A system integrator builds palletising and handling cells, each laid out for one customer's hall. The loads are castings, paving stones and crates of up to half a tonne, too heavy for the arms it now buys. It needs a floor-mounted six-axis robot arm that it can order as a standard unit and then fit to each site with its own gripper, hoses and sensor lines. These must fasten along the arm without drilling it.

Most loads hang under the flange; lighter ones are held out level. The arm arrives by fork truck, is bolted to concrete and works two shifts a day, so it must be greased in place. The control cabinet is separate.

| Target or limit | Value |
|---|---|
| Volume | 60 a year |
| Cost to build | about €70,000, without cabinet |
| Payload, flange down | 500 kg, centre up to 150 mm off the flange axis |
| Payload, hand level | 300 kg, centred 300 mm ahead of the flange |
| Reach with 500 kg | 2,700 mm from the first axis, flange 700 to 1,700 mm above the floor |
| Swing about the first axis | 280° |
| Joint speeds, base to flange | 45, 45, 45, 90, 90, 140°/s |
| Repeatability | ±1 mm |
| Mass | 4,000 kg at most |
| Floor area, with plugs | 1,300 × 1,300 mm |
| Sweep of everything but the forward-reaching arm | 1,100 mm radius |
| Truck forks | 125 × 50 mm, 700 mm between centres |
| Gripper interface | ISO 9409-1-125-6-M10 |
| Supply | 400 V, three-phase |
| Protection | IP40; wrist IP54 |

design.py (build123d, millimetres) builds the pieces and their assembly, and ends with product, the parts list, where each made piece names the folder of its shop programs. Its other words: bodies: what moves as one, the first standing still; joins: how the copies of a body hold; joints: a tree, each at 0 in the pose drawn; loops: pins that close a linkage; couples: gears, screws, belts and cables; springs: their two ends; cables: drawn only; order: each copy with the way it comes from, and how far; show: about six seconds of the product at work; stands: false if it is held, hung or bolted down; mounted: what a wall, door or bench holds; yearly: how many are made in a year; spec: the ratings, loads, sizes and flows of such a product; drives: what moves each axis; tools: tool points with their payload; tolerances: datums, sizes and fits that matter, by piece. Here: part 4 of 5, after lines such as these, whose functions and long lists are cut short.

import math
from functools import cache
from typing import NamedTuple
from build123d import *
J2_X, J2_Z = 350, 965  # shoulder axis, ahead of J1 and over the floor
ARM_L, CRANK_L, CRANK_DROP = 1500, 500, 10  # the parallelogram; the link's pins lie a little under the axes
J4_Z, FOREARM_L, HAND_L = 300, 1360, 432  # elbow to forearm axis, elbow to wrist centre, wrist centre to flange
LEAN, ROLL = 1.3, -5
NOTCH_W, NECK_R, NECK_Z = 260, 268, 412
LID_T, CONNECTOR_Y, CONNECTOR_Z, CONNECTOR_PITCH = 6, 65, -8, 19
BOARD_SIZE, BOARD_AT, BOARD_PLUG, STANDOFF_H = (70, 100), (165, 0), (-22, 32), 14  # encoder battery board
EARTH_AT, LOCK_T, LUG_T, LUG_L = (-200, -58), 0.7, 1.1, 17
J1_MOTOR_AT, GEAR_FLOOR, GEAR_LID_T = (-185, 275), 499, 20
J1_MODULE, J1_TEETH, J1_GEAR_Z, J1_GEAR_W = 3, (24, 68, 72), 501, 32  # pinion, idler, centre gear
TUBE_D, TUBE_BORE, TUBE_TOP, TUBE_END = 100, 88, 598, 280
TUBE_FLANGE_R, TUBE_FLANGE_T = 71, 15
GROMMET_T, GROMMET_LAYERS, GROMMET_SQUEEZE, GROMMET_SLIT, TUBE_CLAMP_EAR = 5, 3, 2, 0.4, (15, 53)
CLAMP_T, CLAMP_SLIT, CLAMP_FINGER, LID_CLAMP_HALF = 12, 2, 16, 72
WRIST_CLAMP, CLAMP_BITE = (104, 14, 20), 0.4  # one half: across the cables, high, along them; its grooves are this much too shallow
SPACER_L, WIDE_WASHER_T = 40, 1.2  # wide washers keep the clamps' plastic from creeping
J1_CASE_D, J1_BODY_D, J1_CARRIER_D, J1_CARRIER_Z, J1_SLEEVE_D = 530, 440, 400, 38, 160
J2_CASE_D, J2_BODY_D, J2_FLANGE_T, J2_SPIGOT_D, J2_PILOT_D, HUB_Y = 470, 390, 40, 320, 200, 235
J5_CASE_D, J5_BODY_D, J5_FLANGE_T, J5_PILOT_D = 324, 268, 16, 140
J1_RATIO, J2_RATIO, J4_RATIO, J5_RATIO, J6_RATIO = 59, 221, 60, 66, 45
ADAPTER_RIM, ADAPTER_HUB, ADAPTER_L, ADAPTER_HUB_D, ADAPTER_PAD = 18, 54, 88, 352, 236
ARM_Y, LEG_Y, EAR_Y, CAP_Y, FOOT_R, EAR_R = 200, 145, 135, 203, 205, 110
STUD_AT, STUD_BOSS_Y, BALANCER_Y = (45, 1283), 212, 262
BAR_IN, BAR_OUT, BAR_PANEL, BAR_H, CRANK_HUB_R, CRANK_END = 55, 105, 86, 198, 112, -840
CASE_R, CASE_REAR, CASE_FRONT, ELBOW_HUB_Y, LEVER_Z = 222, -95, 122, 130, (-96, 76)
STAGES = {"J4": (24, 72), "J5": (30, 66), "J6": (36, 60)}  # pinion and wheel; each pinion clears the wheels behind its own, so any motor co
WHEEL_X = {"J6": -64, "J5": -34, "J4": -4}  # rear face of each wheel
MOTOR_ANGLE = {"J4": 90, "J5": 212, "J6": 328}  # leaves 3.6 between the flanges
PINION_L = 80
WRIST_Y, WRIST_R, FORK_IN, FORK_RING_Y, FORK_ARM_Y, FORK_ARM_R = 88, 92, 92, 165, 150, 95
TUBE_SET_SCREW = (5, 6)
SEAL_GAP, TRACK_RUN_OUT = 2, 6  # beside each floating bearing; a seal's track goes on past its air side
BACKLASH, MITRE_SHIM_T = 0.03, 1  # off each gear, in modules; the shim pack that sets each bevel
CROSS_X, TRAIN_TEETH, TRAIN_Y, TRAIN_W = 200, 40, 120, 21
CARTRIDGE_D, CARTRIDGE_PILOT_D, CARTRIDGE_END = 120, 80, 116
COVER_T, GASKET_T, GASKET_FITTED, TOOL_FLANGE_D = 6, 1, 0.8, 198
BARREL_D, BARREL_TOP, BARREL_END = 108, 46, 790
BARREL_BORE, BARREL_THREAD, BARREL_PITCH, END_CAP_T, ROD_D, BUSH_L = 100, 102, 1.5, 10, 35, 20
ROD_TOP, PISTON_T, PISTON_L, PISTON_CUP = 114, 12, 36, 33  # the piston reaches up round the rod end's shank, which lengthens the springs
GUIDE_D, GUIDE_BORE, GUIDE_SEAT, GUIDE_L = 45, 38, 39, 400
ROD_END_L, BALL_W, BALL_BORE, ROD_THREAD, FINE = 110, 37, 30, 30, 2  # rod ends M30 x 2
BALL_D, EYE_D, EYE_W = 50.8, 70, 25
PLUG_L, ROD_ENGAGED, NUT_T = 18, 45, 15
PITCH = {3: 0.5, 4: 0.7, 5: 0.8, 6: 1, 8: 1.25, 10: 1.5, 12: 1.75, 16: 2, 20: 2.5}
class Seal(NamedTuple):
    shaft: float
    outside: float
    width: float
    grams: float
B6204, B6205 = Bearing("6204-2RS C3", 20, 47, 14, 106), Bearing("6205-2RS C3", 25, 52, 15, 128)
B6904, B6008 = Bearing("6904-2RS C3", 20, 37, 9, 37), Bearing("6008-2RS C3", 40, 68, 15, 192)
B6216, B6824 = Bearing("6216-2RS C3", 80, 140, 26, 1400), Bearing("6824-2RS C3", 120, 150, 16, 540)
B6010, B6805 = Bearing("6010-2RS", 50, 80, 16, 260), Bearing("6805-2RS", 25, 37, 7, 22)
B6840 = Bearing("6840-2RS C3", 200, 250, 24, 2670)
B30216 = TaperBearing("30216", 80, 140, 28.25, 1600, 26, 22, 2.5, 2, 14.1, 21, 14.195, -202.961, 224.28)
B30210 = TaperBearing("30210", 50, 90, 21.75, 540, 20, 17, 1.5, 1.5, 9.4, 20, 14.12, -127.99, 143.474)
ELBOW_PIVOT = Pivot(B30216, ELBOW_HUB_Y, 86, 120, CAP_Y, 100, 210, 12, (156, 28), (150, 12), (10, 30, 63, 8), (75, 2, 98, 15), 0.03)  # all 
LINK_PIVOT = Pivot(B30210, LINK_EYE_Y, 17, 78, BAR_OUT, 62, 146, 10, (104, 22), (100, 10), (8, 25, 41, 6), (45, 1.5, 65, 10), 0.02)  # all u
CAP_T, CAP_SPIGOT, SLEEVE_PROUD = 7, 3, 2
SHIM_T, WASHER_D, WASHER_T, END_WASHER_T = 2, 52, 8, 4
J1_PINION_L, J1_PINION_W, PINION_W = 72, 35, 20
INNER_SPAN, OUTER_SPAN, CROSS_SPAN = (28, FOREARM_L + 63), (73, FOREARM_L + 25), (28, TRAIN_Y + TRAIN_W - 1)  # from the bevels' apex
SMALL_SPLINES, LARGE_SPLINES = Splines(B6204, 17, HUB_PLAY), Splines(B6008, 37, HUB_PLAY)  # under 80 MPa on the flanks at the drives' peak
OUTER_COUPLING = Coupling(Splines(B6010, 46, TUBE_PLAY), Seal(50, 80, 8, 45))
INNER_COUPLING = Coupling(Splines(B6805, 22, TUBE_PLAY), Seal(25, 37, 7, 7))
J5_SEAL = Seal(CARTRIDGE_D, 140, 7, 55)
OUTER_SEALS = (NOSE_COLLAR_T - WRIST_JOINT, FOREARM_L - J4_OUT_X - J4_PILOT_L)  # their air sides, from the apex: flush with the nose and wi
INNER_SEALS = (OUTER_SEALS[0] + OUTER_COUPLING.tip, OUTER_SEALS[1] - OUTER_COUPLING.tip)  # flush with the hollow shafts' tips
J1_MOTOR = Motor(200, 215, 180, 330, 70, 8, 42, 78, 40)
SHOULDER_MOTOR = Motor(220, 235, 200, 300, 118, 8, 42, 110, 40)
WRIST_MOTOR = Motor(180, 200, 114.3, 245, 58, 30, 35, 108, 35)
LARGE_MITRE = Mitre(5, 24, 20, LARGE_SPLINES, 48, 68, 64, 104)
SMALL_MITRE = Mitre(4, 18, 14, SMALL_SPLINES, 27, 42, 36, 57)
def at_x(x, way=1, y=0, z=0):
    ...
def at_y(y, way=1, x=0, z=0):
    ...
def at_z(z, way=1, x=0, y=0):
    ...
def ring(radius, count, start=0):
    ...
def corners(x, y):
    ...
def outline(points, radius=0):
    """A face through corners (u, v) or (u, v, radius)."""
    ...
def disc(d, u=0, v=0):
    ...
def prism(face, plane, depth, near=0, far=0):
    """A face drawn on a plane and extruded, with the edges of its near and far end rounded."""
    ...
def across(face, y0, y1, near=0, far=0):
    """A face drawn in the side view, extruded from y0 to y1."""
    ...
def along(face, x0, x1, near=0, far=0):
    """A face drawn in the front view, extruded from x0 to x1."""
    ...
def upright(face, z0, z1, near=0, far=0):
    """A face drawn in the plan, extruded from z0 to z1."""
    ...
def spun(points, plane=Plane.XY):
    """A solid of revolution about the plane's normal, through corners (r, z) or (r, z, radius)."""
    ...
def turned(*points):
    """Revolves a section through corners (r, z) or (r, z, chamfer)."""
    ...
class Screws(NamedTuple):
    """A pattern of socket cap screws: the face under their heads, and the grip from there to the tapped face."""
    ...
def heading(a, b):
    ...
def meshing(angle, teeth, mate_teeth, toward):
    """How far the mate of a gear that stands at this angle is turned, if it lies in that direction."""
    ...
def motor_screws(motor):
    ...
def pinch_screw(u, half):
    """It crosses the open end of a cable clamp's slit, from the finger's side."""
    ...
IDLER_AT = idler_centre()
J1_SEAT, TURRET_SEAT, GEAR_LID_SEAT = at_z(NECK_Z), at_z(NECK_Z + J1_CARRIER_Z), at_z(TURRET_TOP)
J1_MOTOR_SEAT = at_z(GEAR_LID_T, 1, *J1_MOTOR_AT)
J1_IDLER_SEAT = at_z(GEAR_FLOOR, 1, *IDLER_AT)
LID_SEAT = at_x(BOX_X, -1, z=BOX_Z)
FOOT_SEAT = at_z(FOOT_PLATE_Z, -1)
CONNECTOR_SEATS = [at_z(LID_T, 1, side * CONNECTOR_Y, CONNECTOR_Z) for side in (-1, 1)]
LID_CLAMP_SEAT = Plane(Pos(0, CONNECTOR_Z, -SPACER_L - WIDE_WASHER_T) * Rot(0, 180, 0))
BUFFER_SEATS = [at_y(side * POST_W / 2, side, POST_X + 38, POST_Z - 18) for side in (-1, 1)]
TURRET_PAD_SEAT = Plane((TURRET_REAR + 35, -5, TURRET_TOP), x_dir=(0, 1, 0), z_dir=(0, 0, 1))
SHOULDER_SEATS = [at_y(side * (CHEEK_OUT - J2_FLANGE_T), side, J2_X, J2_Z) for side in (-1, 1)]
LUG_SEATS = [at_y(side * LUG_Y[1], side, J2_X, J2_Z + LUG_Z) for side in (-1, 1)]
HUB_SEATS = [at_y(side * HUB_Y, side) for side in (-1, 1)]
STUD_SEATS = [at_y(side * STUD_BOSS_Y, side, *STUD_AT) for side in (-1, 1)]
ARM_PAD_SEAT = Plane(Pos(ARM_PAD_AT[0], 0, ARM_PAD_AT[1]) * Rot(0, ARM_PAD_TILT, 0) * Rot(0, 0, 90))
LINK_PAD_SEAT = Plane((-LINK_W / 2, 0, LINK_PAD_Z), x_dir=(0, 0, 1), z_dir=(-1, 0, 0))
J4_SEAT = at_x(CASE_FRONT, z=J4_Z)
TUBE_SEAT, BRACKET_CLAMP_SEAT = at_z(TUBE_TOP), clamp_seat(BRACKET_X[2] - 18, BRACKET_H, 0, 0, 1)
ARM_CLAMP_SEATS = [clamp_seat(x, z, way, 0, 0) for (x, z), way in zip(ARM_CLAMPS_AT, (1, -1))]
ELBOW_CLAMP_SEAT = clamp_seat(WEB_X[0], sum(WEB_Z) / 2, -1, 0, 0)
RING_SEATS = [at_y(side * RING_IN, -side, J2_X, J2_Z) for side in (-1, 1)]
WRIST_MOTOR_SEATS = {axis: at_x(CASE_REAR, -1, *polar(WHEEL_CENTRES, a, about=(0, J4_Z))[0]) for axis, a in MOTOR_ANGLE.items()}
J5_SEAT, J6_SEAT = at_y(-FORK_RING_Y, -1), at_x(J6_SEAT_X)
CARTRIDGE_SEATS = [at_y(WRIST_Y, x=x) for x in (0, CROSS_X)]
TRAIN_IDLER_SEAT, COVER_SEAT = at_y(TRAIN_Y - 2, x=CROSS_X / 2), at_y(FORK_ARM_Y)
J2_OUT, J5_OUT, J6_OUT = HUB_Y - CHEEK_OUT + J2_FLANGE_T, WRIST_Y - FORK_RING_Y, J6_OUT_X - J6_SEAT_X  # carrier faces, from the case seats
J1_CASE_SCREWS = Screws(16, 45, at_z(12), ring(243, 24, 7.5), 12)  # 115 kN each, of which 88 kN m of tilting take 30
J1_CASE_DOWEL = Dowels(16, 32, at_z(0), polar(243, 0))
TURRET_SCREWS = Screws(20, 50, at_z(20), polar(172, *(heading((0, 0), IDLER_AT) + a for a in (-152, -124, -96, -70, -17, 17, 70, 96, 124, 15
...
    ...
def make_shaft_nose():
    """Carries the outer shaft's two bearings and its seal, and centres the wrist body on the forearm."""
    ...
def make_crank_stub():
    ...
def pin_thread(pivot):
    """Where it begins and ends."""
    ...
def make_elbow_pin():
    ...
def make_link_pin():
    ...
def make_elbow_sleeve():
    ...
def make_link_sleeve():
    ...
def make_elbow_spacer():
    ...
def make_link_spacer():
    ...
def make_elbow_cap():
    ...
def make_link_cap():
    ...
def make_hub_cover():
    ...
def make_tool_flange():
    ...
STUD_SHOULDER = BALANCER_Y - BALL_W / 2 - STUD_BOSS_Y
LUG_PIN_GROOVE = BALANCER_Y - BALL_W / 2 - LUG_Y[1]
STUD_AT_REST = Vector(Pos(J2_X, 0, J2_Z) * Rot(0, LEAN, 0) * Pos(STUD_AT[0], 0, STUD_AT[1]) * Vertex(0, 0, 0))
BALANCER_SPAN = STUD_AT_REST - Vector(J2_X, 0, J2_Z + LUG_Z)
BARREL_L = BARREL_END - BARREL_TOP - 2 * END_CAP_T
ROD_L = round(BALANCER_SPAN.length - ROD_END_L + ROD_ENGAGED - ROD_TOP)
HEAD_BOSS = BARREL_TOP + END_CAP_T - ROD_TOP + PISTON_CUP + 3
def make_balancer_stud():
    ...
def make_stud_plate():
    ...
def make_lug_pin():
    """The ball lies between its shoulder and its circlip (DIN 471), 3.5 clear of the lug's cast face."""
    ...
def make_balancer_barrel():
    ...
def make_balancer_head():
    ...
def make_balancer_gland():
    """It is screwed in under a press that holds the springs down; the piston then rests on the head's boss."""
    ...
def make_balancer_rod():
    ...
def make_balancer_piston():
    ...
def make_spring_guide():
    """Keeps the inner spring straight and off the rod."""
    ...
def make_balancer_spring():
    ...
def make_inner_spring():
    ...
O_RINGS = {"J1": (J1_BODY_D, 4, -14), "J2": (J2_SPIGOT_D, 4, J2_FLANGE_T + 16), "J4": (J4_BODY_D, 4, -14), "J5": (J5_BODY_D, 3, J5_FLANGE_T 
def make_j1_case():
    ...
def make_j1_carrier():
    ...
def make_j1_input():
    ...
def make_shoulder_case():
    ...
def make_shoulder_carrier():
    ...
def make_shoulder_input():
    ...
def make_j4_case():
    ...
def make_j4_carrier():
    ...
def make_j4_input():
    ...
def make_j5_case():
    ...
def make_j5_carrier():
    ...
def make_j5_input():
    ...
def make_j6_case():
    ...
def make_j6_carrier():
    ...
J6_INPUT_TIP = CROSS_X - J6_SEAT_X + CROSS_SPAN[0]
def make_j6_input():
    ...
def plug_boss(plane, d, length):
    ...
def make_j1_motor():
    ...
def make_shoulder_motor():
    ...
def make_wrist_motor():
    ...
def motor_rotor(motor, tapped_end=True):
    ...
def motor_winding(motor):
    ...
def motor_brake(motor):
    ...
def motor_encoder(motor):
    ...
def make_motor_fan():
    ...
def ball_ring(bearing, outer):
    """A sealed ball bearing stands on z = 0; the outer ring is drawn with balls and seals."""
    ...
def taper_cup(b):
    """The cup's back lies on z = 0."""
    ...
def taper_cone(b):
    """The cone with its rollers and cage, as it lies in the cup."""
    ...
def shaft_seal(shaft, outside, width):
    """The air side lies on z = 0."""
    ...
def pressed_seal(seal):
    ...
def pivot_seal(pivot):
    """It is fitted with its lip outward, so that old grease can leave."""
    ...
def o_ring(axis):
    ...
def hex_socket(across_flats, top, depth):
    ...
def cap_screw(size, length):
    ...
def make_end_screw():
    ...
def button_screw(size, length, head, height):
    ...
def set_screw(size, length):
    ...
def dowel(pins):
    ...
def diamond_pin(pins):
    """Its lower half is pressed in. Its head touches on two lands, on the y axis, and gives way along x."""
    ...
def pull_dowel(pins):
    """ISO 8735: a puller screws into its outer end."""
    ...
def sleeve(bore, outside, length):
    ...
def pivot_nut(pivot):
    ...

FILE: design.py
def make_grease_nipple():
    """DIN 71412 A, M10 x 1."""
    with BuildPart() as nipple:
        turned((0, -5.5), (5, -5.5, 0.6), (5, 0), (3, 0), (3, 3), (2.45, 4.4), (2.45, 5.8), (3.25, 6.8), (3.25, 7.9), (1.6, 10.5), (0, 10.5))
        add(upright(outline(ring(11 / math.sqrt(3), 6, 30)), 0, 3))
    return nipple.part


def circlip(groove, thickness, lug, back, gap):
    """DIN 471, sprung into its groove; the gap is at -y."""
    r, eye = groove / 2, gap / 2 + 2
    with BuildPart() as clip:
        with BuildSketch() as flat:
            with Locations((0, 0.2 * back)):
                Circle(r + 0.8 * back)
            with Locations((-eye, -0.6 * r), (eye, -0.6 * r)):
                Rectangle(4, r + lug, align=(Align.CENTER, Align.MAX))
            Circle(r + lug, mode=Mode.INTERSECT)
            Circle(r, mode=Mode.SUBTRACT)
            Rectangle(gap, r + 2 * lug, align=(Align.CENTER, Align.MAX), mode=Mode.SUBTRACT)
            fillet(flat.vertices(), 0.15 * back)
            with Locations(*[(way * eye, -math.sqrt((r + lug - 2) ** 2 - eye**2)) for way in (-1, 1)]):
                Circle(1, mode=Mode.SUBTRACT)
        extrude(amount=thickness)
    return clip.part


def make_grease_plug():
    with BuildPart() as plug:
        turned((0, -12), (PLUG_D / 2, -12, 0.8), (PLUG_D / 2, 0), (9.5, 0), (9.5, 3, 0.5), (0, 3))
        hex_socket(6, 3, 7)
    return plug.part


def rod_end(female):
    """The ball's centre is the origin, its bore runs along y and the shank points to -z."""
    neck = -(BALL_D + EYE_D) / 4
    with BuildPart() as body:
        Cylinder(EYE_D / 2, EYE_W, rotation=(90, 0, 0))
        fillet(body.edges().filter_by(GeomType.CIRCLE), 0.15 * EYE_W)
        if female:
            add(upright(disc(40), -ROD_END_L, neck))
            add(upright(outline(ring(41 / math.sqrt(3), 6)), -ROD_END_L, 15 - ROD_END_L))
            add(upright(disc(ROD_THREAD), -ROD_END_L, 51 - ROD_END_L), mode=Mode.SUBTRACT)
        else:
            add(spun([(0, neck), (0.58 * ROD_THREAD, neck), (0.56 * ROD_THREAD, -EYE_D / 2 - FINE), (ROD_THREAD / 2, 66 - ROD_END_L), (ROD_THREAD / 2, FINE - ROD_END_L), (ROD_THREAD / 2 - 0.7 * FINE, -ROD_END_L), (0, -ROD_END_L)]))
        with Locations((0, EYE_W / 2, 0), (0, -EYE_W / 2, 0)):
            Cylinder(0.35 * BALL_D + 0.15 * EYE_D, 0.1 * EYE_W, rotation=(90, 0, 0), mode=Mode.SUBTRACT)
        Sphere(BALL_D / 2 + 0.03, mode=Mode.SUBTRACT)
    return body.part


def make_rod_end_ball():
    with BuildPart() as ball:
        Sphere(BALL_D / 2)
        Box(EYE_D, BALL_W, EYE_D, mode=Mode.INTERSECT)
        add(across(disc(BALL_BORE), -BALL_W, BALL_W), mode=Mode.SUBTRACT)
    return ball.part


def make_lock_nut():
    with BuildPart() as nut:
        with BuildSketch():
            RegularPolygon(23, 6, major_radius=False, rotation=30)
            Circle(ROD_THREAD / 2, mode=Mode.SUBTRACT)
        extrude(amount=NUT_T)
    return nut.part


def make_earth_lug():
    with BuildPart() as lug:
        with BuildSketch():
            Circle(5.5)
            Rectangle(6.7, LUG_L, align=(Align.CENTER, Align.MAX))
            Circle(3.25, mode=Mode.SUBTRACT)
        extrude(amount=LUG_T)
        add(prism(disc(6.6), at_y(-LUG_L, z=3.5), 8))  # the crimped barrel
    return lug.part


def make_connector():
    """Bulkhead housing size 24B with its insert, mated hood and two glands."""
    with BuildPart() as connector:
        add(upright(outline(corners(21.5, 70), 4), 0, CONNECTOR_SCREWS.grip))
        add(upright(outline(corners(16.5, 54), 3), -14, 0))
        add(upright(outline(corners(21.5, 60), 6), CONNECTOR_SCREWS.grip, 28))
        add(upright(outline(corners(20.5, 58), 8), 28, 88, far=8))
        add([along(outline(corners(9, 16), 3).translate((v, 30)), -26, 26) for v in (-36, 36)])  # latches
        add(plug_boss(at_z(88, 1, 0, -16), 40, 30))
        add(plug_boss(at_z(88, 1, 0, 28), 26, 24))
        CONNECTOR_SCREWS.clear()
    return connector.part



SHOULDER = Pos(J2_X, 0, J2_Z)
ARM = SHOULDER * Rot(0, LEAN, 0)
LINK = SHOULDER * Pos(-CRANK_L, 0, -CRANK_DROP) * Rot(0, LEAN, 0)
ELBOW = Pos((ARM * Pos(0, 0, ARM_L)).position)
FOREARM = ELBOW * Pos(0, 0, J4_Z) * Rot(ROLL, 0, 0)
WRIST = FOREARM * Pos(FOREARM_L, 0, 0)
FLIP = Rot(180, 0, 0)

LID, GEAR_LID = LID_SEAT.location, GEAR_LID_SEAT.location
BOARD, EARTH = LID * Pos(*BOARD_AT, LID_T - STANDOFF_H) * FLIP, LID * Pos(EARTH_AT) * FLIP * Rot(0, 0, 90)
LID_CLAMP, TUBE = LID * LID_CLAMP_SEAT.location, TUBE_SEAT.location
TUBE_CLAMPS = [TUBE * Pos(0, 0, TUBE_FLANGE_T) * Rot(0, 0, a) for a in (0, 180)]
WRIST_CLAMPS = [TUBE * BRACKET_CLAMP_SEAT.location, *(ARM * plane.location for plane in ARM_CLAMP_SEATS), ELBOW * ELBOW_CLAMP_SEAT.location]
CLAMP_HALVES = [Pos(0, 0, WRIST_CLAMP[1]) * Rot(a, 0, 0) * Pos(0, -WRIST_CLAMP[1], -WRIST_CLAMP[2] / 2) for a in (90, -90)]
J1, J4, J5, J6 = J1_SEAT.location, ELBOW * J4_SEAT.location, WRIST * J5_SEAT.location, WRIST * J6_SEAT.location
CHEEKS = [plane.location for plane in SHOULDER_SEATS]
HUBS = [ARM * HUB_SEATS[0].location, SHOULDER * HUB_SEATS[1].location]
SHOULDER_MOTORS = [cheek * Pos(0, 0, J2_FLANGE_T + ADAPTER_L) for cheek in CHEEKS]
CENTRE_GEAR, J1_MOTOR_PLACE = Pos(0, 0, J1_GEAR_Z), GEAR_LID * J1_MOTOR_SEAT.location
J1_IDLER_TURN = meshing(0, J1_TEETH[2], J1_TEETH[1], heading((0, 0), IDLER_AT))
J1_ROTOR = J1_MOTOR_PLACE * Rot(0, 0, meshing(J1_IDLER_TURN, J1_TEETH[1], J1_TEETH[0], heading(IDLER_AT, J1_MOTOR_AT)))
J1_PINION = J1_ROTOR * Pos(0, 0, -J1_MOTOR.shoulder) * FLIP
WRIST_MOTORS = [ELBOW * plane.location * Rot(0, 0, 180 * (axis == "J6")) for axis, plane in WRIST_MOTOR_SEATS.items()]
WRIST_ROTORS = [ELBOW * plane.location * Rot(0, 0, -meshing(ROLL, *STAGES[axis][::-1], MOTOR_ANGLE[axis])) for axis, plane in WRIST_MOTOR_SEATS.items()]
WRIST_PINIONS = [rotor * Pos(0, 0, -WRIST_MOTOR.shoulder) * FLIP for rotor in WRIST_ROTORS]
WASHERS = [J1_PINION * Pos(0, 0, J1_PINION_L)] + [place * Pos(0, 0, PINION_L) for place in WRIST_PINIONS]
WHEELS = {axis: FOREARM * at_x(x).location * Rot(0, 0, 180) for axis, x in WHEEL_X.items()}
SHAFTS = WRIST * at_x(0, -1).location
J5_BEVEL = WRIST * at_y(0, -1).location * Rot(0, 0, 180 / LARGE_MITRE.teeth)
CROSSES = [WRIST * at_y(0, x=x).location * Rot(0, 0, 180 / SMALL_MITRE.teeth) for x in (0, CROSS_X)]
J6_BEVEL = WRIST * at_x(CROSS_X).location
SMALL_MITRES, LARGE_MITRES = [SHAFTS, *CROSSES, J6_BEVEL], [SHAFTS, J5_BEVEL]
TRAIN_GEARS = [cross * Pos(0, 0, TRAIN_Y + TRAIN_W) * FLIP for cross in CROSSES]
SHAFT_ENDS = [hub * FLIP for hub in (WHEELS["J6"], *(place * Pos(0, 0, SMALL_MITRE.front) for place in SMALL_MITRES), *TRAIN_GEARS)]
J5_INPUT_END = J5_BEVEL * Pos(0, 0, OUTER_SPAN[0]) * FLIP
SET_SCREW_R = LARGE_SPLINES.relief / 2 + 12
CARTRIDGES = [WRIST * plane.location for plane in CARTRIDGE_SEATS]
TRAIN_PIN = WRIST * TRAIN_IDLER_SEAT.location
TRAIN_IDLER = TRAIN_PIN * Pos(0, 0, SHIM_T) * Rot(0, 0, meshing(180 / SMALL_MITRE.teeth, TRAIN_TEETH, TRAIN_TEETH, 180))
J1_IDLER = J1_IDLER_SEAT.location * Pos(0, 0, SHIM_T) * Rot(0, 0, J1_IDLER_TURN)
TOOL = J6 * Pos(0, 0, J6_OUT)
BALANCER_TILT = Rot(0, math.degrees(math.atan2(BALANCER_SPAN.X, BALANCER_SPAN.Z)), 0)
BALANCERS = [Pos(STUD_AT_REST) * Pos(0, side * BALANCER_Y, 0) * BALANCER_TILT for side in (-1, 1)]
ROD_EYES = [place * Pos(0, 0, -BALANCER_SPAN.length) * FLIP for place in BALANCERS]
STUDS = [ARM * plane.location for plane in STUD_SEATS]
GLANDS = [place * Pos(0, 0, END_CAP_T - BARREL_END) * FLIP for place in BALANCERS]
ELBOW_AXIS, LINK_FOOT, LINK_HEAD = ARM * Pos(0, 0, ARM_L), SHOULDER * Pos(-CRANK_L, 0, -CRANK_DROP), ELBOW * Pos(-CRANK_L, 0, -CRANK_DROP)
LINK_PINS, ELBOW_PIN = [axis * at_y(0).location for axis in (LINK_FOOT, LINK_HEAD)], ELBOW_AXIS * at_y(0).location
INNER_BEARINGS = [SHAFTS * Pos(0, 0, SMALL_MITRE.end), WHEELS["J5"] * Pos(0, 0, -6)]
CROSS_BEARINGS = [cross * Pos(0, 0, z) for cross in CROSSES for z in (SMALL_MITRE.end, CARTRIDGE_END - B6204.width)]
OUTER_BEARINGS = [SHAFTS * Pos(0, 0, LARGE_MITRE.end), WHEELS["J4"] * Pos(0, 0, -WHEEL_X["J4"])]
OUTER_SEAL_PLACES, INNER_SEAL_PLACES = ([SHAFTS * at_z(z, way).location for z, way in zip(seals, (-1, 1))] for seals in (OUTER_SEALS, INNER_SEALS))
TUBE_SET_SCREWS = [SHAFTS * tube_screw_seat(seals, coupling.splines.relief / 2 + TUBE_SET_SCREW[1]).location for coupling, seals in ((OUTER_COUPLING, OUTER_SEALS), (INNER_COUPLING, INNER_SEALS))]
OUTER_STEADIES = [place * Pos(0, 0, OUTER_COUPLING.seal.width + SEAL_GAP) for place in OUTER_SEAL_PLACES]
INNER_STEADIES = [place * Pos(0, 0, INNER_COUPLING.seal.width + SEAL_GAP) for place in INNER_SEAL_PLACES]
PLUGS = [
    GEAR_LID * Pos(*GEAR_LID_PLUG[0], GEAR_LID_T), *(cheek * Pos(*spot, J2_FLANGE_T + ADAPTER_HUB) for cheek in CHEEKS for spot in ADAPTER_PLUGS), *(ELBOW * plane.location for plane in ELBOW_PLUG_SEATS),
    *(WRIST * plane.location for plane in (*WRIST_PLUG_SEATS, *FORK_PLUG_SEATS, *TRAIN_PLUG_SEATS)), J1 * J1_DRAIN_SEAT.location,
    *(FOREARM * plane.location for plane in FOREARM_PLUG_SEATS),
]
NIPPLES = [*(LINK * plane.location for plane in LINK_NIPPLE_SEATS), ELBOW * ELBOW_NIPPLE_SEAT.location]


def pair(y, *axes):
    """Two places on each pivot's axis, y to either side, facing outward."""
    return [axis * plane.location for axis in axes for plane in both_sides(y)]


def screwed(screws, *frames):
    return [place * cap_screw(screws.size, screws.length) for frame in frames or [Location()] for place in screws.places(frame)]


def pinned(dowels, *frames):
    pin = dowel(dowels)
    return [place * pin for frame in frames or [Location()] for place in dowels.places(frame)]


def clocked(pins, *frames, head_down=False):
    """A diamond pin beside a spigot: its lands lie along the circle, so it clocks the joint and leaves the centring to the spigot."""
    pin, turn = diamond_pin(pins), Rot(0, 0, heading((0, 0), pins.spots[0]))
    flip = Pos(0, 0, pins.length) * Rot(180, 0, 0) if head_down else Location()
    return [place * turn * flip * pin for frame in frames for place in pins.places(frame)]


def each(piece, places):
    return [place * piece for place in places]


def seal_place(axis, frame):
    return frame * Pos(0, 0, O_RINGS[axis][2])


if __name__ == "__main__":
    wide_washer = sleeve(5.3, 15, WIDE_WASHER_T)
    assembly = Compound(children=[
        Location() * make_base(),  # Base-1
        FOOT_SEAT.location * make_foot_plate(),  # Foot plate-1
        *screwed(FOOT_SCREWS, FOOT_SEAT.location),  # Foot screw
        LID * make_connector_lid(),  # Connector lid-1
        *screwed(LID_SCREWS, LID),  # Lid screw
        *each(make_connector(), [LID * plane.location for plane in CONNECTOR_SEATS[:1]]),  # Power connector
        *each(make_connector(), [LID * plane.location for plane in CONNECTOR_SEATS[1:]]),  # Signal connector
        *screwed(CONNECTOR_SCREWS, *[LID * plane.location for plane in CONNECTOR_SEATS]),  # Connector screw
        EARTH * sleeve(6.4, 11, LOCK_T),  # Earth lock washer-1
        EARTH * Pos(0, 0, LOCK_T) * make_earth_lug(),  # Earth lug-1
        EARTH * Pos(0, 0, LOCK_T + LUG_T) * cap_screw(6, 8),  # Earth screw-1
        *each(sleeve(3, 4.2, STANDOFF_H), [BOARD * Pos(*spot, -STANDOFF_H) for spot in board_holes()]),  # Standoff
        BOARD * make_battery_board(),  # Battery board-1
        *each(button_screw(3, 6, 5.7, 1.65), [BOARD * Pos(*spot, 1.6) for spot in board_holes()]),  # Board screw

        *each(sleeve(5.3, 10, SPACER_L), [LID_CLAMP * Pos(*spot, -SPACER_L - WIDE_WASHER_T) for spot in LID_CLAMP_SCREWS.spots]),  # Spacer
        *each(wide_washer, [LID_CLAMP * Pos(*spot, z) for z in (-WIDE_WASHER_T, CLAMP_T) for spot in LID_CLAMP_SCREWS.spots]),  # Wide washer
        LID_CLAMP * make_lid_cable_clamp(),  # Lid cable clamp-1
        *screwed(LID_CLAMP_SCREWS, LID_CLAMP),  # Spacer screw
        *[screw for u in (-CONNECTOR_Y, CONNECTOR_Y) for screw in screwed(pinch_screw(u, LID_CLAMP_HALF), LID_CLAMP)],  # Pinch screw
        *each(make_buffer(), [plane.location for plane in BUFFER_SEATS]),  # Buffer
        *screwed(BUFFER_SCREWS, *[plane.location for plane in BUFFER_SEATS]),  # Buffer screw
        J1 * make_j1_case(),  # J1 reducer case-1
        J1 * make_j1_carrier(),  # J1 reducer carrier-1
        J1 * make_j1_input(),  # J1 reducer input-1
        seal_place("J1", J1) * o_ring("J1"),  # J1 O-ring-1
        J1 * Pos(0, 0, -125) * shaft_seal(TUBE_D, 120, 12),  # Tube seal-1
        *screwed(J1_CASE_SCREWS, J1),  # J1 case screw
        *clocked(J1_CASE_DOWEL, J1),  # J1 case dowel
        Location() * make_turret(),  # Turret-1
        *screwed(TURRET_SCREWS, TURRET_SEAT.location),  # Turret screw
        *clocked(TURRET_DOWEL, TURRET_SEAT.location),  # Turret dowel
        *each(make_cheek_ring(), [plane.location for plane in RING_SEATS]),  # Cheek ring
        *each(button_screw(RING_SCREWS.size, RING_SCREWS.length, 9.5, 2.75), [place for plane in RING_SEATS for place in RING_SCREWS.places(plane.location)]),  # Ring screw
        CENTRE_GEAR * make_centre_gear(),  # Centre gear-1
        *screwed(CENTRE_GEAR_SCREWS, CENTRE_GEAR),  # Centre gear screw
        J1_IDLER * make_j1_idler(),  # J1 idler-1
        J1_IDLER_SEAT.location * make_j1_idler_pin(),  # J1 idler pin-1
        J1_IDLER_SEAT.location * sleeve(B6205.bore, 35, SHIM_T),  # J1 idler shim-1
        *screwed(J1_IDLER_SCREW, J1_IDLER_SEAT.location),  # J1 idler screw
        *each(ball_ring(B6205, False), [J1_IDLER * Pos(0, 0, z) for z in (0, J1_GEAR_W - B6205.width)]),  # Bearing 6205 inner ring
        *each(ball_ring(B6205, True), [J1_IDLER * Pos(0, 0, z) for z in (0, J1_GEAR_W - B6205.width)]),  # Bearing 6205 outer ring
        GEAR_LID * make_gear_lid(),  # Gear lid-1
        *screwed(GEAR_LID_SCREWS, GEAR_LID),  # Gear lid screw
        *pinned(GEAR_LID_DOWELS, GEAR_LID),  # Gear lid dowel
        TUBE * make_cable_tube(),  # Cable tube-1
        *screwed(TUBE_SCREWS, TUBE),  # Tube screw
        *each(make_harness_grommet(), [TUBE_CLAMPS[0] * Pos(0, 0, k * GROMMET_T) for k in range(GROMMET_LAYERS)]),  # Harness grommet
        *each(make_tube_clamp(), TUBE_CLAMPS),  # Tube clamp
        *screwed(CROSS_SCREW, *TUBE_CLAMPS),  # Cross screw
        *screwed(TUBE_CLAMP_SCREWS, *TUBE_CLAMPS),  # Tube clamp screw
        TUBE * make_cable_bracket(),  # Cable bracket-1
        *screwed(BRACKET_SCREWS, TUBE),  # Bracket screw
        *each(make_wrist_cable_clamp(), [place * half for place in WRIST_CLAMPS for half in CLAMP_HALVES]),  # Wrist cable clamp
        *each(wide_washer, [place * Pos(*spot, 2 * WRIST_CLAMP[1]) for place in WRIST_CLAMPS for spot in WRIST_CLAMP_SCREWS.spots]),  # Wide washer
        *screwed(WRIST_CLAMP_SCREWS, *WRIST_CLAMPS),  # Clamp screw
        J1_MOTOR_PLACE * make_j1_motor(),  # J1 motor-1
        J1_MOTOR_PLACE * motor_winding(J1_MOTOR),  # J1 motor winding-1
        J1_MOTOR_PLACE * motor_brake(J1_MOTOR),  # J1 motor brake-1
        J1_MOTOR_PLACE * motor_encoder(J1_MOTOR),  # J1 motor encoder-1
        J1_ROTOR * motor_rotor(J1_MOTOR),  # J1 motor rotor-1
        J1_PINION * make_j1_pinion(),  # J1 pinion-1
        *each(make_pinion_washer(), WASHERS),  # Pinion washer
        *each(make_end_screw(), [place * Pos(0, 0, WASHER_T) for place in WASHERS]),  # Pinion screw
        *screwed(motor_screws(J1_MOTOR), J1_MOTOR_PLACE),  # Motor screw
        *screwed(motor_screws(SHOULDER_MOTOR), *SHOULDER_MOTORS),  # Motor screw
        *screwed(motor_screws(WRIST_MOTOR), *WRIST_MOTORS),  # Wrist motor screw
        TURRET_PAD_SEAT.location * make_turret_pad(),  # Turret pad-1
        ARM * ARM_PAD_SEAT.location * make_arm_pad(),  # Arm pad-1
        LINK * LINK_PAD_SEAT.location * make_link_pad(),  # Link pad-1
        *screwed(PAD_SCREWS["turret"], TURRET_PAD_SEAT.location),  # Pad screw
        *screwed(PAD_SCREWS["arm"], ARM * ARM_PAD_SEAT.location),  # Pad screw
        *screwed(PAD_SCREWS["link"], LINK * LINK_PAD_SEAT.location),  # Pad screw
        *each(make_shoulder_case(), CHEEKS),  # Shoulder reducer case
        *each(make_shoulder_carrier(), [hub * Pos(0, 0, -J2_OUT) for hub in HUBS]),  # Shoulder reducer carrier
        *each(make_shoulder_input(), CHEEKS),  # Shoulder reducer input
        *each(o_ring("J2"), [seal_place("J2", cheek) for cheek in CHEEKS]),  # Shoulder O-ring
        *screwed(CARRIER_SCREWS, *HUBS),  # Carrier screw
        *clocked(CARRIER_DOWEL, *HUBS),  # Shoulder dowel
        *pinned(CRANK_DOWELS, HUBS[1]),  # Crank dowel
        *each(make_motor_adapter(), [cheek * Pos(0, 0, J2_FLANGE_T) for cheek in CHEEKS]),  # Motor adapter
        *screwed(RIM_SCREWS, *CHEEKS),  # Rim screw
        *each(pull_dowel(RIM_DOWELS), RIM_DOWELS.places(CHEEKS[0])),  # Rim dowel
        *each(pull_dowel(ADAPTER_DOWELS), ADAPTER_DOWELS.places(CHEEKS[1])),  # Adapter dowel
        *each(make_shoulder_motor(), SHOULDER_MOTORS),  # Shoulder motor
        *each(motor_winding(SHOULDER_MOTOR), SHOULDER_MOTORS),  # Shoulder motor winding
        *each(motor_brake(SHOULDER_MOTOR), SHOULDER_MOTORS),  # Shoulder motor brake
        *each(motor_encoder(SHOULDER_MOTOR), SHOULDER_MOTORS),  # Shoulder motor encoder
        *each(make_motor_fan(), SHOULDER_MOTORS),  # Shoulder motor fan
        *each(motor_rotor(SHOULDER_MOTOR, False), SHOULDER_MOTORS),  # Shoulder motor rotor
        ARM * make_lower_arm(),  # Lower arm-1
        HUBS[0] * make_crank_stub(),  # Crank stub-1
        *[SHOULDER * at_y(-BAR_OUT).location * ball_ring(B6216, False)],  # Bearing 6216 inner ring
        *[SHOULDER * at_y(-BAR_OUT).location * ball_ring(B6216, True)],  # Bearing 6216 outer ring
        *[SHOULDER * at_y(CAP_Y, -1).location * ball_ring(B6840, False)],  # Bearing 6840 inner ring
        *[SHOULDER * at_y(CAP_Y, -1).location * ball_ring(B6840, True)],  # Bearing 6840 outer ring
        SHOULDER * make_crank(),  # Crank-1
        HUBS[1] * make_crank_hub(),  # Crank hub-1
        *screwed(CRANK_SCREWS, HUBS[1]),  # Crank screw
        SHOULDER * at_y(BAR_IN, -1).location * make_hub_cover(),  # Hub cover-1
        *screwed(HUB_COVER_SCREWS, SHOULDER * at_y(BAR_IN, -1).location),  # Hub cover screw
        SHOULDER * make_counterweight(),  # Counterweight-1
        *each(make_weight_shim(), [SHOULDER * plane.location for plane in WEIGHT_SEATS]),  # Weight shim
        *screwed(WEIGHT_SCREWS, *[SHOULDER * plane.location for plane in WEIGHT_SEATS]),  # Counterweight screw
        LINK * make_link(),  # Link-1
        *each(make_link_pin(), LINK_PINS),  # Link pin
        *screwed(pin_screws(LINK_PIVOT), *pair(recess_floor(LINK_PIVOT), LINK_FOOT, LINK_HEAD)[::2]),  # Link pin screw
        *each(make_link_spacer(), LINK_PINS),  # Link spacer
        *each(make_link_sleeve(), LINK_PINS),  # Link sleeve
        *each(pivot_nut(LINK_PIVOT), pair(recess_floor(LINK_PIVOT) + SLEEVE_PROUD, LINK_FOOT, LINK_HEAD)[1::2]),  # Link nut
        *each(make_link_cap(), pair(LINK_PIVOT.fork, LINK_FOOT, LINK_HEAD)),  # Link cap
        *each(taper_cup(B30210), pair(LINK_PIVOT.shoulder, LINK_FOOT, LINK_HEAD)),  # Bearing 30210 cup
        *each(taper_cone(B30210), pair(LINK_PIVOT.shoulder, LINK_FOOT, LINK_HEAD)),  # Bearing 30210 cone
        *each(pivot_seal(LINK_PIVOT), pair(LINK_PIVOT.eye - LINK_PIVOT.seal, LINK_FOOT, LINK_HEAD)),  # Link seal
        ELBOW_PIN * make_elbow_pin(),  # Elbow pin-1
        *screwed(pin_screws(ELBOW_PIVOT), pair(recess_floor(ELBOW_PIVOT), ELBOW_AXIS)[0]),  # Elbow pin screw
        ELBOW_PIN * make_elbow_spacer(),  # Elbow spacer-1
        ELBOW_PIN * make_elbow_sleeve(),  # Elbow sleeve-1
        ELBOW_PIN * Pos(0, 0, recess_floor(ELBOW_PIVOT) + SLEEVE_PROUD) * pivot_nut(ELBOW_PIVOT),  # Elbow nut-1
        *each(make_elbow_cap(), pair(ELBOW_PIVOT.fork, ELBOW_AXIS)),  # Elbow cap
        *each(taper_cup(B30216), pair(ELBOW_PIVOT.shoulder, ELBOW_AXIS)),  # Bearing 30216 cup
        *each(taper_cone(B30216), pair(ELBOW_PIVOT.shoulder, ELBOW_AXIS)),  # Bearing 30216 cone
        *each(pivot_seal(ELBOW_PIVOT), pair(ELBOW_PIVOT.eye - ELBOW_PIVOT.seal, ELBOW_AXIS)),  # Elbow seal
        *each(make_grease_nipple(), NIPPLES),  # Grease nipple
        *screwed(cap_screws(LINK_PIVOT), *pair(LINK_PIVOT.fork, LINK_FOOT, LINK_HEAD)),  # Cap screw
        *screwed(cap_screws(ELBOW_PIVOT), *pair(ELBOW_PIVOT.fork, ELBOW_AXIS)),  # Cap screw
        *each(make_balancer_stud(), STUDS),  # Balancer stud
        *screwed(STUD_SCREWS, *STUDS),  # Stud screw
        *each(make_stud_plate(), [stud * Pos(0, 0, STUD_SHOULDER + BALL_W) for stud in STUDS]),  # Stud plate
        *screwed(STUD_END_SCREWS, *[stud * Pos(0, 0, STUD_SHOULDER + BALL_W) for stud in STUDS]),  # Stud plate screw
        *each(make_lug_pin(), [plane.location for plane in LUG_SEATS]),  # Lug pin
        *screwed(LUG_PIN_SCREWS, *[plane.location for plane in LUG_SEATS]),  # Lug pin screw
        *each(circlip(28.6, 1.5, 5, 3.5, 4.2), [plane.location * Pos(0, 0, LUG_PIN_GROOVE - 1.5) for plane in LUG_SEATS]),  # Lug pin circlip
        *each(rod_end(False), BALANCERS),  # Upper rod end
        *each(make_rod_end_ball(), BALANCERS),  # Upper rod end ball
        *each(make_balancer_head(), [place * Pos(0, 0, -BARREL_TOP - END_CAP_T) for place in BALANCERS]),  # Balancer head
        *each(make_balancer_barrel(), [gland * FLIP for gland in GLANDS]),  # Balancer barrel
        *each(make_balancer_gland(), GLANDS),  # Balancer gland
        *each(sleeve(ROD_D, ROD_D + 4, BUSH_L), [gland * Pos(0, 0, -PLUG_L) for gland in GLANDS]),  # Rod bush
        *each(make_balancer_spring(), [gland * FLIP * Pos(0, 0, PLUG_L) for gland in GLANDS]),  # Balancer spring
        *each(make_inner_spring(), [gland * FLIP * Pos(0, 0, PLUG_L) for gland in GLANDS]),  # Inner spring
        *each(make_balancer_rod(), [place * Pos(0, 0, -ROD_TOP) for place in BALANCERS]),  # Balancer rod
        *each(make_balancer_piston(), [place * Pos(0, 0, -ROD_TOP) for place in BALANCERS]),  # Balancer piston
        *each(make_spring_guide(), [place * Pos(0, 0, -ROD_TOP - PISTON_T - GUIDE_L) for place in BALANCERS]),  # Spring guide
        *each(make_lock_nut(), [eye * Pos(0, 0, -ROD_END_L - NUT_T) for eye in ROD_EYES]),  # Lock nut
        *each(rod_end(True), ROD_EYES),  # Lower rod end
        *each(make_rod_end_ball(), ROD_EYES),  # Lower rod end ball
        ELBOW * make_elbow_housing(),  # Elbow housing-1
        *each(make_wrist_motor(), WRIST_MOTORS),  # Wrist motor
        *each(motor_winding(WRIST_MOTOR), WRIST_MOTORS),  # Wrist motor winding
        *each(motor_brake(WRIST_MOTOR), WRIST_MOTORS),  # Wrist motor brake
        *each(motor_encoder(WRIST_MOTOR), WRIST_MOTORS),  # Wrist motor encoder
        *each(motor_rotor(WRIST_MOTOR), WRIST_ROTORS),  # Wrist motor rotor
        WRIST_PINIONS[0] * make_end_pinion(),  # End pinion-1
        WRIST_PINIONS[1] * make_middle_pinion(),  # Middle pinion-1
        WRIST_PINIONS[2] * Pos(0, 0, PINION_L) * FLIP * make_rear_pinion(),  # Rear pinion-1
        J4 * make_j4_case(),  # J4 reducer case-1
        J4 * Rot(0, 0, ROLL) * make_j4_carrier(),  # J4 reducer carrier-1
        J4 * Rot(0, 0, ROLL) * make_j4_input(),  # J4 reducer input-1
        seal_place("J4", J4) * o_ring("J4"),  # J4 O-ring-1
        *screwed(J4_CASE_SCREWS, J4),  # J4 case screw
        *clocked(J4_CASE_DOWEL, J4),  # Case dowel
        *clocked(J5_CASE_DOWEL, J5),  # Case dowel
        *clocked(J6_CASE_DOWEL, J6),  # Case dowel
        WHEELS["J4"] * make_j4_wheel(),  # J4 wheel-1
        *screwed(J4_WHEEL_SCREWS, WHEELS["J4"]),  # J4 wheel screw
        WHEELS["J5"] * make_j5_wheel(),  # J5 wheel-1
        WHEELS["J5"] * set_screw_seat(-WHEEL_X["J5"], SET_SCREW_R).location * set_screw(6, 12),  # Wheel set screw-1
        WHEELS["J6"] * make_j6_wheel(),  # J6 wheel-1
        *each(sleeve(8.4, 23, END_WASHER_T), SHAFT_ENDS),  # Shaft washer
        *each(button_screw(8, 20, 14, 4.4), [end * Pos(0, 0, END_WASHER_T) for end in SHAFT_ENDS]),  # Shaft screw
        FOREARM * make_rear_forearm(),  # Rear forearm-1
        *screwed(FOREARM_SCREWS, FOREARM),  # Forearm screw
        *clocked(FOREARM_DOWEL, FOREARM),  # Hub dowel
        *clocked(J5_DOWEL, WRIST, head_down=True),  # Hub dowel
        FOREARM * make_front_forearm(),  # Front forearm-1
        *screwed(MID_SCREWS, FOREARM),  # Flange screw
        *screwed(WRIST_SCREWS, WRIST),  # Flange screw
        *clocked(MID_DOWEL, FOREARM),  # Flange dowel
        *clocked(WRIST_DOWEL, WRIST, head_down=True),  # Flange dowel
        *clocked(TOOL_DOWEL, TOOL),  # Flange dowel
        SHAFTS * make_shaft_nose(),  # Shaft nose-1
        seal_place("nose", SHAFTS) * o_ring("nose"),  # Nose O-ring-1
        SHAFTS * make_outer_shaft(),  # Outer shaft-1
        SHAFTS * make_outer_tube(),  # Outer tube-1
        SHAFTS * make_outer_tail(),  # Outer tail-1
        SHAFTS * make_inner_shaft(),  # Inner shaft-1
        SHAFTS * make_inner_tube(),  # Inner tube-1
        SHAFTS * make_inner_tail(),  # Inner tail-1
        *each(ball_ring(B6010, False), OUTER_STEADIES),  # Bearing 6010 inner ring
        *each(ball_ring(B6010, True), OUTER_STEADIES),  # Bearing 6010 outer ring
        *each(ball_ring(B6805, False), INNER_STEADIES),  # Bearing 6805 inner ring
        *each(ball_ring(B6805, True), INNER_STEADIES),  # Bearing 6805 outer ring
        *each(pressed_seal(OUTER_COUPLING.seal), OUTER_SEAL_PLACES),  # Outer shaft seal
        *each(pressed_seal(INNER_COUPLING.seal), INNER_SEAL_PLACES),  # Inner shaft seal
        *each(set_screw(*TUBE_SET_SCREW), TUBE_SET_SCREWS),  # Tube set screw
        *each(ball_ring(B6008, False), OUTER_BEARINGS),  # Bearing 6008 inner ring
        *each(ball_ring(B6008, True), OUTER_BEARINGS),  # Bearing 6008 outer ring
        *each(ball_ring(B6204, False), INNER_BEARINGS + CROSS_BEARINGS),  # Bearing 6204 inner ring
        *each(ball_ring(B6204, True), INNER_BEARINGS + CROSS_BEARINGS),  # Bearing 6204 outer ring
        *each(make_large_mitre(), LARGE_MITRES),  # Large mitre gear
        *each(sleeve(40.1, 50, MITRE_SHIM_T), [place * Pos(0, 0, LARGE_MITRE.end - MITRE_SHIM_T) for place in LARGE_MITRES]),  # Large shim
        SHAFTS * set_screw_seat(LARGE_MITRE.end - MITRE_SHIM_T, SET_SCREW_R).location * set_screw(6, 12),  # Mitre set screw-1
        J5_INPUT_END * Pos(0, 0, J5_INPUT_SCREW.grip - END_WASHER_T) * sleeve(13.5, 44, END_WASHER_T),  # J5 input washer-1
        *screwed(J5_INPUT_SCREW, J5_INPUT_END),  # J5 input screw
        *each(make_small_mitre(), SMALL_MITRES),  # Small mitre gear
        *each(sleeve(20.1, 28, MITRE_SHIM_T), [place * Pos(0, 0, SMALL_MITRE.end - MITRE_SHIM_T) for place in SMALL_MITRES]),  # Small shim
        WRIST * make_wrist_body(),  # Wrist body-1
        J5 * make_j5_case(),  # J5 reducer case-1
        J5 * make_j5_carrier(),  # J5 reducer carrier-1
        J5_BEVEL * Pos(0, 0, FORK_RING_Y) * make_j5_input(),  # J5 reducer input-1
        seal_place("J5", J5) * o_ring("J5"),  # J5 O-ring-1
        *screwed(J5_CARRIER_SCREWS, WRIST),  # J5 carrier screw
        WRIST * make_wrist_fork(),  # Wrist fork-1
        J5 * Pos(0, 0, J5_FLANGE_T) * make_round_cover(),  # Round cover-1
        *screwed(J5_COVER_SCREWS, J5),  # Round cover screw
        *each(make_cartridge(), CARTRIDGES),  # Cartridge
        *screwed(CARTRIDGE_SCREWS, *CARTRIDGES),  # Cartridge screw
        WRIST * at_y(FORK_IN).location * shaft_seal(*J5_SEAL[:3]),  # J5 seal-1

        *[WRIST * at_y(CARTRIDGE_END, -1).location * ball_ring(B6824, False)],  # Bearing 6824 inner ring
        *[WRIST * at_y(CARTRIDGE_END, -1).location * ball_ring(B6824, True)],  # Bearing 6824 outer ring
        *each(make_cross_shaft(), CROSSES),  # Cross shaft
        *each(make_train_gear(), TRAIN_GEARS),  # Train gear
        TRAIN_IDLER * make_train_idler(),  # Train idler-1
        TRAIN_PIN * make_train_idler_pin(),  # Train idler pin-1
        TRAIN_PIN * sleeve(B6904.bore, 28, SHIM_T),  # Train idler shim-1
        *screwed(TRAIN_IDLER_SCREW, TRAIN_PIN),  # Train idler screw
        *each(ball_ring(B6904, False), [TRAIN_IDLER * Pos(0, 0, z) for z in (0, TRAIN_W - B6904.width)]),  # Bearing 6904 inner ring
        *each(ball_ring(B6904, True), [TRAIN_IDLER * Pos(0, 0, z) for z in (0, TRAIN_W - B6904.width)]),  # Bearing 6904 outer ring
        WRIST * COVER_SEAT.location * make_cover_gasket(),  # Cover gasket-1
        WRIST * COVER_SEAT.offset(GASKET_FITTED).location * make_oblong_cover(),  # Oblong cover-1
        *screwed(COVER_SCREWS, WRIST * COVER_SEAT.location),  # Oblong cover screw
        J6 * make_j6_case(),  # J6 reducer case-1
        J6 * make_j6_carrier(),  # J6 reducer carrier-1
        J6 * make_j6_input(),  # J6 reducer input-1
        seal_place("J6", J6) * o_ring("J6"),  # J6 O-ring-1
        *screwed(J6_CASE_SCREWS, J6),  # J6 case screw
        TOOL * make_tool_flange(),  # Tool flange-1
        *screwed(TOOL_SCREWS, TOOL),  # Tool flange screw
        *each(make_grease_plug(), PLUGS),  # Grease plug
    ])


# The product

RED, BLACK, BRIGHT = "#d81920 paint", "#262628 paint", "bright steel"
IRON, GEAR_STEEL, ALLOY, C45 = "ductile iron", "case-hardening steel 16MnCr5", "alloy steel 42CrMo4", "steel C45"


def made(material, finish, *names, **more):
    return {name: {"folder": name.lower().replace(" ", "_"), "material": material, "finish": finish, **more} for name in names}


def thread(male, d, pitch, z0, z1):
    return {"male": male, "d": d, "pitch": pitch, "from": [0, 0, z0], "to": [0, 0, z1]}


def unit(title, parts):
    return {name: {"bought": title, "material": "steel", "finish": finish, "grams": grams} | ({"threads": holes[0]} if holes else {}) for name, (finish, grams, *holes) in parts.items()}


def servo(name, title, motor, kg, finish="#2c2c2e paint", fan=False):
    end = [] if fan else [[thread(False, 12, PITCH[12], -motor.tip, 28 - motor.tip)]]
    shares = {"": (finish, 0.3), " winding": ("copper", 0.38), " rotor": (BRIGHT, 0.22, *end), " brake": ("zinc steel", 0.085), " encoder": ("black plastic", 0.005)} | ({" fan": ("black plastic", 0.01)} if fan else {})
    return unit(title, {name + part: (look, round(1000 * kg * share), *holes) for part, (look, share, *holes) in shares.items()})


def nut_unit(name, pivot, grams):
    size, pitch, outside, height = pivot.nut
    return unit(f"slotted bearing lock nut M{size} x {pitch}, {outside} x {height}, self-locking", {name: ("blackened steel", grams, [thread(False, size, pitch, 0, height)])})


def bearing_rings(bearing, kind="ball bearing", inner="inner ring", outer="outer ring", share=0.4):
    name = f"Bearing {bearing.name.split('-')[0]} "
    return unit(f"{kind} {bearing.name}, {bearing.bore} x {bearing.outside} x {bearing.width}", {name + inner: ("ground steel", round(share * bearing.grams)), name + outer: ("ground steel", round((1 - share) * bearing.grams))})


SCREW_KINDS = {
    "Lid screw": LID_SCREWS, "Foot screw": FOOT_SCREWS, "Connector screw": CONNECTOR_SCREWS, "Buffer screw": BUFFER_SCREWS, "J1 case screw": J1_CASE_SCREWS, "Turret screw": TURRET_SCREWS,
    "Centre gear screw": CENTRE_GEAR_SCREWS, "J1 idler screw": J1_IDLER_SCREW, "Gear lid screw": GEAR_LID_SCREWS, "Tube screw": TUBE_SCREWS, "Motor screw": motor_screws(J1_MOTOR),
    "Pad screw": PAD_SCREWS["arm"], "Carrier screw": CARRIER_SCREWS, "Rim screw": RIM_SCREWS, "Crank screw": CRANK_SCREWS, "Hub cover screw": HUB_COVER_SCREWS,
    "Counterweight screw": WEIGHT_SCREWS, "Cap screw": cap_screws(LINK_PIVOT), "Stud screw": STUD_SCREWS, "Stud plate screw": STUD_END_SCREWS, "Lug pin screw": LUG_PIN_SCREWS,
    "J4 case screw": J4_CASE_SCREWS, "J4 wheel screw": J4_WHEEL_SCREWS, "Forearm screw": FOREARM_SCREWS, "Flange screw": MID_SCREWS, "J5 carrier screw": J5_CARRIER_SCREWS,
    "Round cover screw": J5_COVER_SCREWS, "Cartridge screw": CARTRIDGE_SCREWS, "Train idler screw": TRAIN_IDLER_SCREW, "Oblong cover screw": COVER_SCREWS,
    "J6 case screw": J6_CASE_SCREWS, "Tool flange screw": TOOL_SCREWS, "Wrist motor screw": motor_screws(WRIST_MOTOR), "Spacer screw": LID_CLAMP_SCREWS, "Clamp screw": WRIST_CLAMP_SCREWS,
    "Pinch screw": pinch_screw(CONNECTOR_Y, LID_CLAMP_HALF), "Cross screw": CROSS_SCREW, "Tube clamp screw": TUBE_CLAMP_SCREWS, "Bracket screw": BRACKET_SCREWS,
    "Link pin screw": pin_screws(LINK_PIVOT), "Elbow pin screw": pin_screws(ELBOW_PIVOT), "Ring screw": RING_SCREWS, "J5 input screw": J5_INPUT_SCREW,
}
DIAMOND_KINDS = {  # each with its grams
    "Turret dowel": (TURRET_DOWEL, 39), "Shoulder dowel": (CARRIER_DOWEL, 49), "Hub dowel": (FOREARM_DOWEL, 16), "Flange dowel": (MID_DOWEL, 11),
    "J1 case dowel": (J1_CASE_DOWEL, 39), "Case dowel": (J4_CASE_DOWEL, 11),
}
SEAL_KINDS = {
    "Tube seal": Seal(TUBE_D, 120, 12, 70), "Link seal": Seal(LINK_PIVOT.head, B30210.outside, LINK_PIVOT.seal, 55), "Elbow seal": Seal(ELBOW_PIVOT.head, B30216.outside, ELBOW_PIVOT.seal, 130),
    "Outer shaft seal": OUTER_COUPLING.seal, "Inner shaft seal": INNER_COUPLING.seal, "J5 seal": J5_SEAL,
}
CAP_THREAD = thread(True, BARREL_THREAD, BARREL_PITCH, -PLUG_L, -5)

PIECES = {
    **made(IRON, BLACK, "Base", "Motor adapter"),
    **made(IRON, RED, "Turret", "Gear lid", "Lower arm", "Crank", "Crank hub", "Link", "Elbow housing", "Rear forearm", "Front forearm", "Wrist body", "Wrist fork"),
    **made("cast iron", RED, "Counterweight"),
    **made("mild steel S235", BLACK, "Connector lid", "Foot plate", "Cable bracket"),
    **made("mild steel S235", RED, "Cheek ring"),
    **made("aluminium 7075-T6", "#3a3a3c paint", "Round cover"),
    **made("aluminium 6061-T6", "#3a3a3c paint", "Oblong cover", "Hub cover", "Elbow cap", "Link cap"),
    **made("aluminium 6061-T6", "aluminium", "Tube clamp"),
    **made("rubber NBR", "black rubber", "Cover gasket", "Harness grommet"),
    **made("TPU", "#b8702c plastic", "Buffer", "Turret pad", "Arm pad", "Link pad"),
    **made("FR4", "green", "Battery board"),
    **made(GEAR_STEEL, "ground steel", "Centre gear", "J1 idler", "J1 pinion", "End pinion", "Middle pinion", "Rear pinion", "J4 wheel", "J5 wheel", "J6 wheel", "Train gear", "Train idler", "Large mitre gear", "Small mitre gear"),
    **made(ALLOY, "ground steel", "J1 idler pin", "Train idler pin", "Outer shaft", "Outer tail", "Inner shaft", "Inner tail", "Cross shaft", "Crank stub", "Elbow sleeve", "Link sleeve"),
    **made(ALLOY, "blackened steel", "Outer tube", "Inner tube"),
    **made(ALLOY, "ground steel", "Elbow pin", threads=[thread(True, *ELBOW_PIVOT.nut[:2], *pin_thread(ELBOW_PIVOT)[::-1])]),
    **made(ALLOY, "ground steel", "Link pin", threads=[thread(True, *LINK_PIVOT.nut[:2], *pin_thread(LINK_PIVOT)[::-1])]),
    **made(ALLOY, "blackened steel", "Balancer stud", "Lug pin", "Tool flange"),
    **made(C45, "blackened steel", "Cable tube", "Pinion washer", "Stud plate"),
    **made(C45, BRIGHT, "Cartridge", "Shaft nose", "Elbow spacer", "Link spacer"),
    **made("structural steel S355", BLACK, "Balancer barrel", threads=[thread(False, BARREL_THREAD, BARREL_PITCH, 0, PLUG_L + 1), thread(False, BARREL_THREAD, BARREL_PITCH, BARREL_L, BARREL_L - PLUG_L - 1)]),
    **made(C45, "blackened steel", "Balancer head", threads=[CAP_THREAD, thread(False, ROD_THREAD, FINE, END_CAP_T, HEAD_BOSS)]),
    **made(C45, "blackened steel", "Balancer gland", threads=[CAP_THREAD]),
    **made(ALLOY, "chrome", "Balancer rod", threads=[thread(True, ROD_THREAD, FINE, 0, 5 - PISTON_L), thread(True, ROD_THREAD, FINE, -ROD_L, 69 - ROD_L)]),
    **made("phosphor bronze", "bronze", "Balancer piston", threads=[thread(False, ROD_THREAD, FINE, 0, -PISTON_L)]),
    **made("spring steel", "blackened steel", "Balancer spring", "Inner spring"),
    **made("acetal (POM)", "black plastic", "Lid cable clamp", "Wrist cable clamp", "Spring guide"),
    **made("stainless steel 304", BRIGHT, "Weight shim"),
    **unit(f"hollow cycloidal RV reducer, 900 size, {J1_RATIO}:1, 8820 N m rated, 22050 peak, 44100 tilting, 88200 tilting in an emergency stop, with main bearings and lip seal", {
        "J1 reducer case": (BRIGHT, 58000, Screws(PLUG_D, 12, J1_DRAIN_SEAT, [(0, 0)], 0).threads(PLUG_PITCH)), "J1 reducer carrier": (BRIGHT, 88000, TURRET_SCREWS.on(at_z(J1_CARRIER_Z)).threads()), "J1 reducer input": (BRIGHT, 14000, CENTRE_GEAR_SCREWS.on(at_z(J1_GEAR_Z - NECK_Z)).threads())}),
    **unit(f"cycloidal RV reducer, 900 size, {J2_RATIO}:1, 9000 N m rated, 22500 peak, with main bearings and lip seal", {
        "Shoulder reducer case": (BRIGHT, 44000), "Shoulder reducer carrier": (BRIGHT, 66000), "Shoulder reducer input": (BRIGHT, 3500)}),
    **unit(f"hollow cycloidal RV reducer, 320 size, {J4_RATIO}:1, 3136 N m rated, 7840 peak, with main bearings, lip seal and a bore of 80 H7", {
        "J4 reducer case": (BRIGHT, 36000), "J4 reducer carrier": ("blackened steel", 42000, FOREARM_SCREWS.on(Plane(J4_SEAT.location.inverse() * Pos(0, 0, J4_Z))).threads()),
        "J4 reducer input": (BRIGHT, 6000, J4_WHEEL_SCREWS.on(at_z(WHEEL_X["J4"] - CASE_FRONT)).threads())}),
    **unit(f"cycloidal RV reducer, 320 size, {J5_RATIO}:1, 3136 N m rated, 7840 peak, with main bearings, lip seal and splined input", {
        "J5 reducer case": (BRIGHT, 13000), "J5 reducer carrier": (BRIGHT, 28000, J5_CARRIER_SCREWS.on(Plane(J5_SEAT.location.inverse())).threads()),
        "J5 reducer input": (BRIGHT, 1600, J5_INPUT_SCREW.on(at_z(OUTER_SPAN[0] - FORK_RING_Y, -1)).threads())}),
    **unit(f"cycloidal RV reducer, 160 size, {J6_RATIO}:1, 1600 N m rated, 4000 peak, with main bearings, lip seal and splined input", {
        "J6 reducer case": (BRIGHT, 9500), "J6 reducer carrier": (BRIGHT, 12000, TOOL_SCREWS.on(at_z(J6_OUT)).threads()), "J6 reducer input": (BRIGHT, 600, [thread(False, 8, PITCH[8], J6_INPUT_TIP, J6_INPUT_TIP + 18)])}),
    **servo("J1 motor", "AC servo motor 400 V 11 kW, 70 N m, 1500 rpm, 24 V brake 90 N m, absolute encoder", J1_MOTOR, 58),
    **servo("Shoulder motor", "AC servo motor 400 V 15 kW, 72 N m, 2000 rpm, 24 V brake 110 N m, absolute encoder, fan", SHOULDER_MOTOR, 76, fan=True),
    **servo("Wrist motor", "AC servo motor 400 V 6 kW, 28.6 N m, 2000 rpm (3000 at most), 24 V brake 35 N m, absolute encoder", WRIST_MOTOR, 25),
    **{name: piece for b in (B6204, B6205, B6904, B6008, B6010, B6805, B6216, B6824, B6840) for name, piece in bearing_rings(b).items()},
    **{name: piece for b in (B30210, B30216) for name, piece in bearing_rings(b, "taper roller bearing", "cone", "cup", 0.67).items()},
    **unit("rod end M30 x 2, male, right-hand, bore 30, 88 kN", {"Upper rod end": ("blackened steel", 790, [thread(True, ROD_THREAD, FINE, -ROD_END_L, -44)]), "Upper rod end ball": ("chrome", 280)}),
    **unit("female rod end M30 x 2, right-hand, bore 30, 88 kN", {"Lower rod end": ("zinc steel", 850, [thread(False, ROD_THREAD, FINE, -ROD_END_L, 51 - ROD_END_L)]), "Lower rod end ball": ("chrome", 280)}),
    **unit("thin hexagon nut ISO 8675 M30 x 2", {"Lock nut": ("zinc steel", 110, [thread(False, ROD_THREAD, FINE, 0, NUT_T)])}),
    **unit("screw plug DIN908 M14x1.5, steel, hexagon socket 6", {"Grease plug": ("zinc steel", 18, [thread(True, PLUG_D, PLUG_PITCH, 0, -12)])}),
    **unit("grease nipple M10x1, DIN 71412 A, straight", {"Grease nipple": ("zinc steel", 6.1, [thread(True, 10, 1, 0, -5.5)])}),
    **nut_unit("Elbow nut", ELBOW_PIVOT, 350),
    **nut_unit("Link nut", LINK_PIVOT, 125),
    **unit(f"wrapped composite bush 35 x 39 x {BUSH_L}", {"Rod bush": ("bronze", 35)}),
    "Lug pin circlip": {"bought": "shaft circlip DIN 471 30 x 1.5, groove 28.6 x 1.6", "material": "spring steel", "finish": "blackened steel", "grams": 3.2, "flexible": True},
    **unit("support ring DIN 988 25 x 35 x 2", {"J1 idler shim": (BRIGHT, 7)}),
    **unit("shim ring 20 x 28 x 2, steel, DIN 988", {"Train idler shim": (BRIGHT, 5)}),
    **unit("shim ring 20 x 28 x 1, steel, DIN 988", {"Small shim": (BRIGHT, 2.4)}),
    **unit("shim ring 40 x 50 x 1, steel, DIN 988", {"Large shim": (BRIGHT, 5.5)}),
    "Spacer": {"bought": f"aluminium round spacer M5 x {SPACER_L}, plain, outside 10", "material": "aluminium 6061-T6", "finish": "aluminium", "grams": 6},
    **unit("large washer DIN 9021 M5, 5.3 x 15 x 1.2", {"Wide washer": ("zinc steel", 1.5)}),
    **unit("thick hardened washer DIN 6340 M8, 8.4 x 23 x 4", {"Shaft washer": ("blackened steel", 11)}),
    **unit("large washer DIN 440 R M12, 13.5 x 44 x 4", {"J5 input washer": ("zinc steel", 43)}),
    **unit("serrated lock washer DIN 6798 A, 6.4 x 11 x 0.7", {"Earth lock washer": ("zinc steel", 0.4)}),
    "Earth lug": {"bought": "ring cable lug DIN 46234 6-10, tinned copper", "material": "copper", "finish": "zinc steel", "grams": 2.4},
    **unit(f"hardened dowel pin ISO 8734 {CRANK_DOWELS.d} x {CRANK_DOWELS.length}", {"Crank dowel": ("ground steel", 62)}),
    **{name: {"bought": f"hardened dowel pin with inside thread M{PULLER_THREAD[0]}, ISO 8735 {pins.d} x {pins.length}", "material": "steel", "finish": "ground steel", "grams": grams}
       for name, pins, grams in (("Rim dowel", RIM_DOWELS, 46), ("Adapter dowel", ADAPTER_DOWELS, 31))},
